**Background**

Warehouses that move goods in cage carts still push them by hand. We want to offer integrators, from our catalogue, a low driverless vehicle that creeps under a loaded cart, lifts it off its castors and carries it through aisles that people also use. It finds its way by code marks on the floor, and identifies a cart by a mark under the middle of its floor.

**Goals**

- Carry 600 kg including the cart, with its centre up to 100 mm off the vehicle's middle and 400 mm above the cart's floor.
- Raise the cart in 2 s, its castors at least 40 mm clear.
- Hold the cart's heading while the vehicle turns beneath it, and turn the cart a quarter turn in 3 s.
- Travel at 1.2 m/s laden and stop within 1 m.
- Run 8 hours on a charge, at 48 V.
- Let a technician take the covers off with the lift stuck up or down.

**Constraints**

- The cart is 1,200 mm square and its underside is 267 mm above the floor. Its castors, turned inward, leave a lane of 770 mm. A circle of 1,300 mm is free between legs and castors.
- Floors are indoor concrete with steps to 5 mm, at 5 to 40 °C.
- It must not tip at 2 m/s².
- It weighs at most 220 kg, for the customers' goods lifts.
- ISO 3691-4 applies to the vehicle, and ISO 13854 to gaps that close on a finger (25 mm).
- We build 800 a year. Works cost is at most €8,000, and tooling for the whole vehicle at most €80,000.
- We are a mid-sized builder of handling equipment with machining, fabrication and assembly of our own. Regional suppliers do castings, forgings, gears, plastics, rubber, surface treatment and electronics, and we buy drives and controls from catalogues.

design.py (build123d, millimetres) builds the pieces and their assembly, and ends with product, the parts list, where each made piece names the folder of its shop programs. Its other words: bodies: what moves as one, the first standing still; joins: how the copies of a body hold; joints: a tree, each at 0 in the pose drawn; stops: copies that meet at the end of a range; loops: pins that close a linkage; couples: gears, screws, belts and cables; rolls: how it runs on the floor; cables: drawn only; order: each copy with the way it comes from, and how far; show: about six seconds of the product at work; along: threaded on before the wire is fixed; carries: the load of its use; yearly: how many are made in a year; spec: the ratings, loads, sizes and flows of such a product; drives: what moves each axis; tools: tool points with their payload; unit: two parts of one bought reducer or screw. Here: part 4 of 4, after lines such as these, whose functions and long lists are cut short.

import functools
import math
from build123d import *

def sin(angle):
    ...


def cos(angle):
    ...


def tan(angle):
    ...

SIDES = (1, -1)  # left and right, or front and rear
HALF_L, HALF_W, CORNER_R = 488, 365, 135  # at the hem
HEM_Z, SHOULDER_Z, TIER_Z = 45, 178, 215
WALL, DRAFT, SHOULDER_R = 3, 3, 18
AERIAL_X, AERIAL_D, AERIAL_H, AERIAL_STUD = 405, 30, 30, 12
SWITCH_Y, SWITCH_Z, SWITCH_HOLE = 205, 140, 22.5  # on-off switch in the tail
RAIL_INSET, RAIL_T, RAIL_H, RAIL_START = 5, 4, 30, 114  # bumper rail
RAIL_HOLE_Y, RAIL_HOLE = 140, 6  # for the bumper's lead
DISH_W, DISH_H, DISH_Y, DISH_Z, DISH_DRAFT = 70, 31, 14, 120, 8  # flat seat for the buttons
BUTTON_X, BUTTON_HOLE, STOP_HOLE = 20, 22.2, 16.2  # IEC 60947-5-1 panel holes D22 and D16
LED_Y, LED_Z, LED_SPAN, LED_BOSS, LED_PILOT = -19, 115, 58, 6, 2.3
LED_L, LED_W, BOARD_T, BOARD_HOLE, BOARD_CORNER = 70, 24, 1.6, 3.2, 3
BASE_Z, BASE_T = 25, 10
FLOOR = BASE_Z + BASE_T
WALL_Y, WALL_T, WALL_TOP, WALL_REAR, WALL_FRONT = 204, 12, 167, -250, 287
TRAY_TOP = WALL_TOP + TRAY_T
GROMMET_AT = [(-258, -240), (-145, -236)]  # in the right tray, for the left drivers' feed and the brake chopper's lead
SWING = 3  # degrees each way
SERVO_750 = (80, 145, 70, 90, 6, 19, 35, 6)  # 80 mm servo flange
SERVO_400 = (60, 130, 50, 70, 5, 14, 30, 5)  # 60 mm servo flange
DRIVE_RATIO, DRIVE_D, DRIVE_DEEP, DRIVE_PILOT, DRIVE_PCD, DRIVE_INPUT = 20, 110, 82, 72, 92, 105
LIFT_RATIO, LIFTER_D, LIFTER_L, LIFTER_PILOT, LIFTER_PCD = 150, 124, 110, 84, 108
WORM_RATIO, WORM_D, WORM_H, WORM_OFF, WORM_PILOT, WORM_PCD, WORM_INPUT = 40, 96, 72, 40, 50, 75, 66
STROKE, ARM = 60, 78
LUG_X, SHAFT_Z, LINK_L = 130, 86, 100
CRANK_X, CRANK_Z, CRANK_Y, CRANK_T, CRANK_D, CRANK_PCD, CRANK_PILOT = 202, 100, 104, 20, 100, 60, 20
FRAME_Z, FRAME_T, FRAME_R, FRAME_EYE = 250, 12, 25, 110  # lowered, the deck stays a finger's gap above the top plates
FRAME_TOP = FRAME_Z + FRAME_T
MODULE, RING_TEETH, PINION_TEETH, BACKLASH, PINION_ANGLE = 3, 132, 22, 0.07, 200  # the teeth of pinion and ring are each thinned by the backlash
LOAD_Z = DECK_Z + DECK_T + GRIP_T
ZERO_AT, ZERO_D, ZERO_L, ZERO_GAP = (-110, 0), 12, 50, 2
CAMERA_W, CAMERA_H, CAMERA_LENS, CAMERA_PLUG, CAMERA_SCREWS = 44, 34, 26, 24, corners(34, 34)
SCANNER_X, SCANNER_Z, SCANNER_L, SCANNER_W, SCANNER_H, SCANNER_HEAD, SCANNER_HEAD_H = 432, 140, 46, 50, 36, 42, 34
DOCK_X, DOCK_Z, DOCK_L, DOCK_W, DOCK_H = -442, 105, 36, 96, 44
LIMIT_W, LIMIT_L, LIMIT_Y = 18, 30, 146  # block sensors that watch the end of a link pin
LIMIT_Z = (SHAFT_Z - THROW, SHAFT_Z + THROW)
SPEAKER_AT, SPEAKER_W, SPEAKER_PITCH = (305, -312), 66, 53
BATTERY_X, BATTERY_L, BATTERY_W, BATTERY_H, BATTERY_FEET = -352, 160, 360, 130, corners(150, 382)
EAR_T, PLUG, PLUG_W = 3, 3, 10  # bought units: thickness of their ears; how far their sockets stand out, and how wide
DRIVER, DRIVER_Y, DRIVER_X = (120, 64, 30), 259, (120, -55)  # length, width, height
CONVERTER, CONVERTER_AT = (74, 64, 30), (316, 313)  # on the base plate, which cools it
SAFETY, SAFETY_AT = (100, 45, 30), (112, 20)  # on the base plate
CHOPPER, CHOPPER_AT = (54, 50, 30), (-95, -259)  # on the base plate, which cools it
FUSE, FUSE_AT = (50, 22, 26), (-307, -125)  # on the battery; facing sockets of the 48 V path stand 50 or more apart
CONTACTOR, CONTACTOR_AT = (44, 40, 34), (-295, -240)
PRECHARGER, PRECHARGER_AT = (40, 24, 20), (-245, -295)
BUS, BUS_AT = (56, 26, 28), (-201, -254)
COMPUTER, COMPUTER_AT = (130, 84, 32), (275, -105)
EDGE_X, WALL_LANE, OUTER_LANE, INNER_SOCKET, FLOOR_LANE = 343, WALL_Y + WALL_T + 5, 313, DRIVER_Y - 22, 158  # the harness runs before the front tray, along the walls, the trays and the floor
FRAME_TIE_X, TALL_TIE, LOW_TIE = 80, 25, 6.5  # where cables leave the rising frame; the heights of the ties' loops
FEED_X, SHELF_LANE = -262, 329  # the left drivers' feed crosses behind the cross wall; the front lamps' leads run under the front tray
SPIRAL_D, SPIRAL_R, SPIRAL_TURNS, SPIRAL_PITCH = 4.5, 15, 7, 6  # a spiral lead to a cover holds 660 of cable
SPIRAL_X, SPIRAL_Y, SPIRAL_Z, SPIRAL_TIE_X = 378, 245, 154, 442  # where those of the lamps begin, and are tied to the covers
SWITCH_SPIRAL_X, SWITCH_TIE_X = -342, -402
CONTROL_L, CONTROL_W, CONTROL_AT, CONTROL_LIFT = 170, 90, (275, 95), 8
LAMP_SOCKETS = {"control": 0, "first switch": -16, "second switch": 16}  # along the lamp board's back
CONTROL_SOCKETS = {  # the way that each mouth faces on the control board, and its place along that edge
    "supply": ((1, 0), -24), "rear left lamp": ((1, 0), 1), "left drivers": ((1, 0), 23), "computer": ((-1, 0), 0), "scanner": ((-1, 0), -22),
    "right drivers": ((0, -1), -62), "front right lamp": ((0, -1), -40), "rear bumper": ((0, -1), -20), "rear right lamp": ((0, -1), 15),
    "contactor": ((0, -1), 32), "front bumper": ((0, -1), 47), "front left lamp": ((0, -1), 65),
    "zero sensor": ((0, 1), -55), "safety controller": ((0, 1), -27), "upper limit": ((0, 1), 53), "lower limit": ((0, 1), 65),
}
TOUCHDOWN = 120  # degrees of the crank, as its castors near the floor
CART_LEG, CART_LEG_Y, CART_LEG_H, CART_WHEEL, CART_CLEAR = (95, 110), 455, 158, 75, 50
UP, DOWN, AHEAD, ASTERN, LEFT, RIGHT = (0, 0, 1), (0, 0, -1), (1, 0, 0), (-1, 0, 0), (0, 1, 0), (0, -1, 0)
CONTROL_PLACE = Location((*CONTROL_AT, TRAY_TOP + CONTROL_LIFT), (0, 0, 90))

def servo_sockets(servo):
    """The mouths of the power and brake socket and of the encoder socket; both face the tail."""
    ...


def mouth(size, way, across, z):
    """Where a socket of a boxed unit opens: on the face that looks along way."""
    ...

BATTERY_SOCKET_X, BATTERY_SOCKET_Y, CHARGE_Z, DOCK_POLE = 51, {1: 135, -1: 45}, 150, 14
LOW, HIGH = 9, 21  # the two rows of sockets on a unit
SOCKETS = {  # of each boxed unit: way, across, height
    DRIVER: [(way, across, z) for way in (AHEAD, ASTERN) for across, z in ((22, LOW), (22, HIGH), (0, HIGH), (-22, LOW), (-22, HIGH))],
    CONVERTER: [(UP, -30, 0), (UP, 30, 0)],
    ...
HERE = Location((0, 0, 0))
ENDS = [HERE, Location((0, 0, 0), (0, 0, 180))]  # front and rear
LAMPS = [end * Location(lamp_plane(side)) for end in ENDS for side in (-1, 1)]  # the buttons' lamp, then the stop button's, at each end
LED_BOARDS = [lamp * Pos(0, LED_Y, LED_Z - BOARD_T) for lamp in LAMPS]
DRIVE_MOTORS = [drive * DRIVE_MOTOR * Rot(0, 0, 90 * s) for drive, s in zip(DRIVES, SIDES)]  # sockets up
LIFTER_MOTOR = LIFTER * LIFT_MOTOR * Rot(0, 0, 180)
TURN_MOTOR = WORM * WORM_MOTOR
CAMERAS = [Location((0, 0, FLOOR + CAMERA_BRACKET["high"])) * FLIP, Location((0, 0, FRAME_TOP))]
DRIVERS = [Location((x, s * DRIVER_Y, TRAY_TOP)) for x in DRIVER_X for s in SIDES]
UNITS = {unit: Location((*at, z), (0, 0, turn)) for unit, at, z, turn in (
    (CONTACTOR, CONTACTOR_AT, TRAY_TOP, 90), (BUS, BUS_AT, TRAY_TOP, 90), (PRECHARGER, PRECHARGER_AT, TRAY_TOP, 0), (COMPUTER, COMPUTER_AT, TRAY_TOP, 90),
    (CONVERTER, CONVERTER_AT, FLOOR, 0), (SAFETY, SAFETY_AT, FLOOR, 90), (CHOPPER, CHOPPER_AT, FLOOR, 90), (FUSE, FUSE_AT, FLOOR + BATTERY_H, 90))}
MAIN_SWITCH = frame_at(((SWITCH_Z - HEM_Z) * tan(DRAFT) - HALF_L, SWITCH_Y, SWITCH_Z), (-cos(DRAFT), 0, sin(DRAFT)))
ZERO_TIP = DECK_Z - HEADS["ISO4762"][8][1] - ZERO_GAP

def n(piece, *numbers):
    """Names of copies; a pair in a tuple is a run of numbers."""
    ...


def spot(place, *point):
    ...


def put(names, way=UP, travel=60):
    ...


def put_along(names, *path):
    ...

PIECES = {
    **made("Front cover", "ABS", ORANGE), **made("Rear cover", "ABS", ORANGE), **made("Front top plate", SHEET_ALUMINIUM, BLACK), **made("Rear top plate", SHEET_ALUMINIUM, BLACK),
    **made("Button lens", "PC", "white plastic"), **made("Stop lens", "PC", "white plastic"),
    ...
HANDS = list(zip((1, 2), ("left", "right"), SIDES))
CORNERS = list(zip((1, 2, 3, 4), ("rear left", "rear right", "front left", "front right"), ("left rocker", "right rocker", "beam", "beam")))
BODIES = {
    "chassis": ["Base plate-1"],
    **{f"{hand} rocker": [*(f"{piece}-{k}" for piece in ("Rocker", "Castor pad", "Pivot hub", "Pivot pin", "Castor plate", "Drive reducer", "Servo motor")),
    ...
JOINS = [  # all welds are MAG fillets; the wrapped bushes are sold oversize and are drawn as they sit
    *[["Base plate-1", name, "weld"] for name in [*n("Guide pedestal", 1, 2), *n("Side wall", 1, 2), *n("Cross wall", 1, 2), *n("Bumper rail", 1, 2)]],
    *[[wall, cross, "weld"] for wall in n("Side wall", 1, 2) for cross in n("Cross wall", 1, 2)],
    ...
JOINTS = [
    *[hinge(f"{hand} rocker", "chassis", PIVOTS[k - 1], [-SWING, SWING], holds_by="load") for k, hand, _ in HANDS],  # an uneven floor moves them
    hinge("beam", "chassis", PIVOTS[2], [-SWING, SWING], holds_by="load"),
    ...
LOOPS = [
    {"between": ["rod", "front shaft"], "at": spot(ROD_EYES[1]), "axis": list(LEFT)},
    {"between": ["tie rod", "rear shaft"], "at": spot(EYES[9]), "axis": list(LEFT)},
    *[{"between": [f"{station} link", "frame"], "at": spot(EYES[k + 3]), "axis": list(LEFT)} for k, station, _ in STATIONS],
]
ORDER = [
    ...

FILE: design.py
    put_along("@front cover", (0, 0, 3), (520, 0, 0)), put_along("@rear cover", (0, 0, 3), (-520, 0, 0)), put(n("Cover screw", (1, 4)), UP, 20),
    put("Scanner-1", AHEAD, 70), put(n("Scanner screw", 1, 2), AHEAD, 60), put("Aerial-1", UP, 20),
    put("Front top plate-1", AHEAD, 520), put("Rear top plate-1", ASTERN, 520), put(n("Rim screw", (1, 8)), UP, 120),
    put(["Cart-1", *n("Cart castor", (1, 4))], UP, 300),
]


def plug(place, point, way, body="chassis"):
    """A cable's end: its body, its point, and the way out of the socket."""
    return [body, spot(place, *point), [round(v, 4) for v in (place * Pos(*way)).position - place.position]]


def socket(unit, k):
    return plug(UNITS[unit], mouth(unit, *SOCKETS[unit][k]), SOCKETS[unit][k][0])


def driver(k, way, across, z):
    """A socket of the k-th driver; across counts outward."""
    return plug(DRIVERS[k - 1], mouth(DRIVER, way, across * SIDES[(k - 1) % 2], z), way)


def control(name):
    way, along = CONTROL_SOCKETS[name]
    return plug(CONTROL_PLACE, (way[0] * (CONTROL_L / 2 - PLUG) if way[0] else along, way[1] * (CONTROL_W / 2 - PLUG) if way[1] else along, BOARD_T + 3), (*way, 0))


def motor(place, servo, k, body):
    return plug(place, servo_sockets(servo)[k], DOWN, body)


def battery(side, across):
    return plug(HERE, (BATTERY_X + BATTERY_SOCKET_X + across, side * BATTERY_SOCKET_Y[side], UPPER), (0, side, 0))


def spiral(x, y, way):
    """The turns of a spiral lead, from x outward; it stretches as its cover is drawn off, and takes up its own slack."""
    rise, side = way * SPIRAL_PITCH / (2 * math.pi * SPIRAL_R), math.copysign(1, y)
    return [passing((x + way * SPIRAL_PITCH * k / 4, y - side * SPIRAL_R * cos(90 * k), SPIRAL_Z - SPIRAL_R * sin(90 * k)), (rise, side * sin(90 * k), -cos(90 * k))) for k in range(4 * SPIRAL_TURNS - 1)]


def lamp(k):
    """Through a spiral to the tie on the cover, down its corner well outside the castor's sweep, and up into the k-th lamp board."""
    x, y, level = spot(LED_BOARDS[k - 1], 0, 0, -18)
    way, side = math.copysign(1, x), math.copysign(1, y)
    corner, low = (way * (SPIRAL_TIE_X + 21), side * (SPIRAL_Y - 17)), level - 2 * SPIRAL_R
    entry = [passing((15 - SPIRAL_X, side * (SPIRAL_Y - SPIRAL_R - 1), SPIRAL_Z + SPIRAL_R), ASTERN)] * (way < 0)
    return [*entry, *spiral(way * SPIRAL_X, side * SPIRAL_Y, way), passing((way * SPIRAL_TIE_X, side * SPIRAL_Y, TIED), (way, 0, 0)), passing((*corner, SPIRAL_Z - SPIRAL_R), DOWN),
            (*corner, low), (x, y, low), (x, y, level), plug(LED_BOARDS[k - 1], (0, 0, -1), DOWN)]


def under_shelf(name, side):
    """From the control board round its tray's front edge, and through the ties beneath to one side."""
    start = control(name)
    y, z = start[1][1], WALL_TOP - 5
    return [start, passing((EDGE_X + 1, y + side * 6, TRAY_TOP), (0, side * 0.45, -0.9)), passing((SHELF_LANE, y + side * 33, z), (0, side, 0)), passing((SHELF_LANE, side * 213, z), (0, side, 0))]


def over_edge(name, z):
    """From the control board over its tray's front edge, and down to z."""
    start = control(name)
    return [start, (EDGE_X, *start[1][1:]), (EDGE_X, start[1][1], z)]


def passing(point, way, body="chassis"):
    """A point of a free span, and the cable's way there."""
    return [body, [round(v, 2) for v in point], [round(v, 4) for v in way]]


def cable(d, colour, start, *way):
    """From socket to socket. A bare point is a corner, which is rounded to three and a quarter diameters."""
    *between, (body, end, outward) = way
    items = [start, *between, [body, end, [-v for v in outward]]]
    points = [Vector(item if isinstance(item, tuple) else item[1]) for item in items]
    through = []
    for k, item in enumerate(items):
        if isinstance(item, tuple):
            before, after = (points[k] - points[k - 1]).normalized(), (points[k + 1] - points[k]).normalized()
            reach = 3.25 * d * tan(before.get_angle(after) / 2)
            through += [[through[-1][0], [round(v, 2) for v in points[k] + run * s * reach], [round(v, 4) for v in run]] for run, s in ((before, -1), (after, 1))]
        else:
            through.append(item)
    return {"d": d, "finish": f"{colour} rubber", "through": through}

def jumpers(lamp_place, x, deep, side):
    """The two leads from a switch contact to its socket on the lamp board."""
    along, turn = side * LAMP_SOCKETS["second switch"], DISH_Z - 44
    return [cable(1.4, colour, plug(lamp_place, (x + pin, DISH_Y, DISH_Z - deep), DOWN), tuple(spot(lamp_place, x + pin, DISH_Y, turn)), tuple(spot(lamp_place, along + pin, LED_Y, turn)),
                  plug(lamp_place, (along + pin, LED_Y, LED_Z - BOARD_T - 1), DOWN)) for colour, pin in (("red", -1), ("white", 1))]


LOWER, UPPER, BOARD_Z = TRAY_TOP + LOW, TRAY_TOP + HIGH, TRAY_TOP + CONTROL_LIFT + BOARD_T + 3
TIED = SHOULDER_Z - WALL - 5  # a lead in a tie under a cover's shoulder
POLES = (("black", LOW), ("red", HIGH))
POWER, ENCODER = (7.5, "orange"), (5, "green")
BUMPER_LEAD, CAMERA_LEAD = (HALF_L - RAIL_INSET, RAIL_HOLE_Y, BASE_Z + RAIL_H / 2), (CAMERA_W / 2 + PLUG, 0, -CAMERA_PLUG)

# Rails
#   48 V, 50 A (100 A for 2 s): battery, 50 A fuse, contactor, terminal block (10 mm2), then 6 mm2 to each side's two drivers (20 A each, 60 A peak in the phases).
#     The precharger lies across the contactor and in its coil's lead: it fills the drivers' capacitors through 22 ohm (2.4 A), and only then closes the contactor.
#     The brake chopper (2 x 2.5 mm2) holds the bus under 60 V when the motors brake and the battery is full or cut off.
#   48 V, 5 A: the battery's fused outlet is looped through the on-off switch (4 x 0.5 mm2), and feeds the converter with 2 A (2 x 1 mm2).
#   Charging, 30 A (6 mm2): the dock's poles are dead until the charger's plug closes the pilot contact, which works the relay of the battery's inlet.
#   24 V, 5 A, of which 3.5 are used: converter to control board (2 x 1 mm2), which feeds computer, safety controller, the drivers' logic, lamps and sensors,
#     and makes its own 5 V and 3.3 V. The contactor's coil and the brakes get 24 V only through the safety controller's relays.
# Drivers: 1 left wheel, 2 right wheel, 3 turntable, 4 lift. An orange lead (3 x 2.5 + 2 x 0.35 mm2, thin wall) takes each one's phases and brake output
#   to its motor, a green one reads its encoder; violet leads bring CAN, 24 V, the brakes' rail and safe torque off from the control board, and CAN on to the battery.
# Stop circuit: two channels, each through both stop buttons and both bumpers in series, and the scanner's two field outputs go to the safety controller.
#   Any of them opens its relays: the brakes' rail falls, so all four brakes close; safe torque off blocks the drivers; the contactor opens.
#   After a stop button or a bumper it stays off until a reset button is pressed and let go, and the contactor's mirror contact shows that it has opened.
# Panel buttons, at each end: reset, and brake release. While that is held and the contactor is open, the safety controller feeds the two wheel brakes alone,
#   so that the robot is pushed off what it has met (160 N, laden). With a flat battery it is hoisted by the deck's four threads.
# Inputs of the control board: two lift limit sensors, the turntable's zero sensor, and the state of the stop circuit.
# On the computer: both cameras (USB), the scanner's data, aerial, loudspeaker. There is no fan.
# The five leads to the covers are spirals, so a cover is drawn right off before it is unplugged; scanner and aerial have slack to be lifted out first.
# On the control board, sockets of one series and pin count have one pin-out; stop buttons and bumpers have a latching series of their own.
CABLES = [
    # 48 V
    cable(6.5, "red", battery(-1, -6), socket(FUSE, 0)),
    cable(6.5, "red", socket(FUSE, 1), socket(CONTACTOR, 0)),
    cable(6.5, "red", socket(CONTACTOR, 1), socket(BUS, 0)),
    cable(6.5, "black", battery(-1, 14), (-287, -200, UPPER), (-235, BUS_AT[1] + 22, UPPER), socket(BUS, 1)),
    cable(4, "grey", socket(PRECHARGER, 1), (CONTACTOR_AT[0] + 12, PRECHARGER_AT[1] - 7, LOWER + 3), socket(CONTACTOR, 2)),
    cable(6, "black", socket(CHOPPER, 0), passing((*GROMMET_AT[1], WALL_TOP), UP), (*GROMMET_AT[1], UPPER), socket(BUS, 6)),
    *[cable(5, colour, socket(BUS, k), driver(4, ASTERN, 22, z)) for k, (colour, z) in enumerate(POLES, 4)],
    *[cable(5, colour, socket(BUS, k), (x, y, LOWER), (x, y, 50), (x, 190, 50), (x, DRIVER_Y + 22, 140), (x, DRIVER_Y + 22, TRAY_TOP + z), driver(3, ASTERN, 22, z))
      for k, x, y, (colour, z) in zip((2, 3), (FEED_X + 3, FEED_X - 3), (BUS_AT[1] + 22, BUS_AT[1] + 10), POLES)],
    *[cable(5, colour, driver(k + 2, AHEAD, 22, z), driver(k, ASTERN, 22, z)) for k in (1, 2) for colour, z in POLES],
    *[cable(d, colour, plug(HERE, (DOCK_X - DOCK_L / 2, y, DOCK_Z + DOCK_H / 2), UP), (DOCK_X - DOCK_L / 2, y, CHARGE_Z), plug(HERE, (BATTERY_X - BATTERY_L / 2 - PLUG, y, CHARGE_Z), ASTERN))
      for d, colour, y in ((5, "red", DOCK_POLE), (5, "black", -DOCK_POLE), (3, "grey", 0))],
    cable(SPIRAL_D, "black", battery(1, -16), passing((-325, 172, 188), (-0.4, 0.7, -0.6)), *spiral(SWITCH_SPIRAL_X, SWITCH_Y, -1), passing((SWITCH_TIE_X, SWITCH_Y, TIED), ASTERN), plug(MAIN_SWITCH, (0, 0, -34), DOWN)),
    cable(5, "black", socket(CONVERTER, 0), (286, OUTER_LANE, TRAY_TOP + 5), (-262, OUTER_LANE, TRAY_TOP + 5), (-301, 270, UPPER), battery(1, 0)),
    # Motors with their brakes, and encoders: loops to the rockers and to the rising frame
    *[cable(*lead, motor(DRIVE_MOTORS[k - 1], SERVO_750, (k + inner) % 2, f"{hand} rocker"), passing((280, s * (DRIVER_Y + across), 165), UP), passing((245, s * (DRIVER_Y + across), UPPER), ASTERN),
            driver(k, AHEAD, across, HIGH)) for k, hand, s in HANDS for lead, inner, across in ((POWER, 0, 22), (ENCODER, 1, 0))],
    *[cable(*lead, motor(TURN_MOTOR, SERVO_400, k, "frame"), passing((-262, 208, TRAY_TOP + z), LEFT), (-262, INNER_SOCKET, TRAY_TOP + z), driver(3, ASTERN, -22, z)) for lead, k, z in ((POWER, 0, HIGH), (ENCODER, 1, LOW))],
    *[cable(*lead, motor(LIFTER_MOTOR, SERVO_750, k, "chassis"), (x, y, 146), (x - 8, y, TRAY_TOP + z), (x - 40, -219, TRAY_TOP + z), (60, -219, TRAY_TOP + z), (30, -INNER_SOCKET, TRAY_TOP + z), driver(4, AHEAD, -22, z))
      for lead, k, x, y, z in ((POWER, 1, CRANK_X + 11, -190, HIGH), (ENCODER, 0, CRANK_X - 11, -184, LOW))],
    # 24 V and CAN
    cable(5, "grey", socket(CONVERTER, 1), (346, OUTER_LANE, 140), (299, 226, 140), (299, 226, BOARD_Z), control("supply")),
    cable(5, "violet", control("left drivers"), (252, INNER_SOCKET, LOWER), driver(1, AHEAD, -22, LOW)),
    cable(5, "violet", *over_edge("right drivers", 151), (EDGE_X, -INNER_SOCKET, 151), (260, -INNER_SOCKET, LOWER), driver(2, AHEAD, -22, LOW)),
    *[cable(5, "violet", driver(k, ASTERN, 0, HIGH), driver(k + 2, AHEAD, 0, HIGH)) for k in (1, 2)],
    cable(5, "violet", battery(1, 16), (-285, DRIVER_Y, UPPER), driver(3, ASTERN, 0, HIGH)),
    cable(5, "violet", control("computer"), socket(COMPUTER, 0)),
    cable(4, "grey", *over_edge("contactor", 133), (EDGE_X, -OUTER_LANE, 133), (265, -OUTER_LANE, LOWER), (-185, -OUTER_LANE, LOWER), socket(PRECHARGER, 0)),
    cable(7, "yellow", socket(SAFETY, 0), (SAFETY_AT[0], SAFETY_AT[1] + 40, 165), (200, 68, BOARD_Z), control("safety controller")),
    # Lamps, buttons and bumpers
    cable(SPIRAL_D, "grey", *under_shelf("front right lamp", -1), *lamp(1)),
    cable(SPIRAL_D, "grey", *under_shelf("front left lamp", 1), *lamp(2)),
    cable(SPIRAL_D, "grey", control("rear left lamp"), (274, 224, BOARD_Z), (274, 224, 155), (230, WALL_LANE, 155), passing((-300, WALL_LANE, 155), ASTERN), *lamp(3)),
    cable(SPIRAL_D, "grey", *over_edge("rear right lamp", 139), (EDGE_X, -WALL_LANE, 139), passing((-300, -WALL_LANE, 139), ASTERN), *lamp(4)),
    *[lead for place in LAMPS[::2] for s in SIDES for lead in jumpers(place, s * BUTTON_X, 34, s)],
    *[lead for place in LAMPS[1::2] for s in SIDES for lead in jumpers(place, s * 4, 28, s)],
    cable(3.5, "black", *over_edge("front bumper", 157), (464, RAIL_HOLE_Y, 157), (464, *BUMPER_LEAD[1:]), plug(ENDS[0], BUMPER_LEAD, ASTERN)),
    cable(3.5, "black", *over_edge("rear bumper", 145), (EDGE_X, -WALL_LANE, 145), (-275, -WALL_LANE, 145), (-320, -200, 145), (-464, -200, 145), (-464, -RAIL_HOLE_Y, 145), (-464, -RAIL_HOLE_Y, BUMPER_LEAD[2]), plug(ENDS[1], BUMPER_LEAD, ASTERN)),
    # Sensors, cameras, aerial and loudspeaker
    cable(3.5, "black", plug(HERE, (-LUG_X, LIMIT_Y - LIMIT_L / 2, LIMIT_Z[0]), RIGHT), (-LUG_X, 117, LIMIT_Z[0]), (-102, 117, LIMIT_Z[0]), (-59, FLOOR_LANE + 2, 40), (205, FLOOR_LANE + 2, 40), (205, FLOOR_LANE + 2, BOARD_Z), control("lower limit")),
    cable(3.5, "black", plug(HERE, (-LUG_X, LIMIT_Y - LIMIT_L / 2, LIMIT_Z[1]), RIGHT), (-LUG_X, 109, LIMIT_Z[1]), (-LUG_X, 109, 40), (-99, 109, 40), (-52, FLOOR_LANE - 2, 40), (192, FLOOR_LANE - 2, 40), (192, FLOOR_LANE - 2, BOARD_Z), (215, 148, BOARD_Z),
          control("upper limit")),
    cable(3.5, "black", plug(HERE, (*ZERO_AT, ZERO_TIP - ZERO_L), DOWN, "frame"), (*ZERO_AT, FRAME_Z - 21), (ZERO_AT[0], 40, FRAME_Z - 21), passing((FRAME_TIE_X + 5, 40, FRAME_Z - 21), AHEAD, "frame"), control("zero sensor")),
    cable(4, "black", plug(CAMERAS[0], CAMERA_LEAD, AHEAD), (100, 0, 127), (100, -80, 127), (195, -80, LOWER), socket(COMPUTER, 2)),
    cable(4, "black", plug(CAMERAS[1], CAMERA_LEAD, AHEAD, "frame"), passing((FRAME_TIE_X + 5, 0, FRAME_TOP - CAMERA_PLUG), AHEAD, "frame"), socket(COMPUTER, 1)),
    *[cable(4, "black", plug(HERE, (x, 0, SCANNER_Z), DOWN), (x, 0, 70), (x, y, 70), (x, y, 163), (372, y, 163), *way) for x, y, way in (
        (SCANNER_X + 28, -75, [(345, -75, LOWER), socket(COMPUTER, 4)]), (SCANNER_X + 14, -62, [(350, -25, BOARD_Z), (297, -25, BOARD_Z), control("scanner")]))],
    cable(2.8, "black", plug(HERE, (AERIAL_X, 0, SHOULDER_Z - 12), DOWN), (AERIAL_X, 0, 135), (385, -45, 135), (385, -55, 158), (366, -55, 158), (345, -55, LOWER), socket(COMPUTER, 3)),
    cable(3, "grey", plug(Pos(*SPEAKER_AT, FLOOR), (0, 22.5, 26), LEFT), (SPEAKER_AT[0], -275, FLOOR + 26), (SPEAKER_AT[0], -275, UPPER), socket(COMPUTER, 5)),
]

product = {
    "name": "Latent lifting warehouse AGV, 600 kg",
    "yearly": 800,
    "pieces": PIECES,
    "bodies": BODIES,
    "joins": JOINS,
    "joints": JOINTS,
    "loops": LOOPS,
    "stops": [{"joint": joint, "at": way * SWING, "between": [arm, f"Buffer-{first + (way < 0)}"]} for joint, arm, first in (("left rocker", "Rocker-1", 1), ("right rocker", "Rocker-2", 3)) for way in SIDES]
    + [{"joint": "beam", "at": way * SWING, "between": ["Cross beam-1", f"Buffer-{5 + (way > 0)}"]} for way in SIDES],
    "couples": [
        *[{"follows": f"{hand} rotor", "drive": f"{hand} wheel", "ratio": s * DRIVE_RATIO, "between": [f"Drive input-{k}", f"Drive output-{k}"], "unit": True} for k, hand, s in HANDS],
        {"follows": "lift rotor", "drive": "crank", "ratio": LIFT_RATIO, "between": ["Lift input-1", "Lift output-1"], "unit": True},
        {"follows": "pinion", "drive": "turntable", "ratio": -RING_TEETH / PINION_TEETH, "between": ["Pinion-1", "Slewing outer ring-1"]},
        {"follows": "turn rotor", "drive": "pinion", "ratio": WORM_RATIO, "between": ["Worm input-1", "Worm output-1"], "unit": True},
    ],
    "drives": [  # the motor's torque by the ratio and the gearing's efficiency, within what the reducer bears
        *[{"joint": f"{hand} wheel", "by": [f"Servo motor-{k}", f"Servo rotor-{k}"], "rated": 43, "peak": 120, "speed": 900, "brake": True} for k, hand, _ in HANDS],
        {"joint": "crank", "by": ["Servo motor-3", "Servo rotor-3"], "rated": 300, "peak": 600, "speed": 120, "brake": True},
        {"joint": "turntable", "by": ["Turn motor-1", "Turn rotor-1"], "rated": 200, "peak": 400, "speed": 75, "brake": True},
    ],
    "tools": [{"on": "Deck-1", "at": [0, 0, LOAD_Z], "payload_kg": 600}],  # its centre within 100 of the deck's, at up to 2 m/s2; on floors with steps to 5
    "rolls": {"along": list(AHEAD), "wheels": [[f"{hand} wheel", f"Wheel tread-{k}"] for k, hand, _ in HANDS] + [[f"{corner} castor", f"Castor wheels-{k}"] for k, corner, _ in CORNERS]},
    "cables": CABLES,
    "order": ORDER,
    "show": [
        {"light": True, "seconds": 0.3},
        {"move": {"roll": 700}, "seconds": 1.6},
        {"move": {"turntable": 90}, "seconds": 1.5},
        {"move": {"crank": TOUCHDOWN}, "seconds": 1.1},
        {"move": {"crank": 180, "cart": STROKE - CART_CLEAR + 2}, "seconds": 0.5},
        {"move": {"crank": TOUCHDOWN, "cart": 0}, "seconds": 0.5},
        {"move": {"crank": 0}, "seconds": 1.1},
        {"move": {"roll": 0, "turntable": 0}, "seconds": 1.6},
    ],
    "carries": [{"on": n("Grip pad", 1, 2), "newtons": 5900}],
    "spec": {
        "grams": 200000,
        "volts": 48,
        "run_hours": 8,
        "work": [{"drive": "crank", "by": "motor", "out": "lift", "travel": STROKE, "newtons": 5900, "rated": 300000}],
    },
}
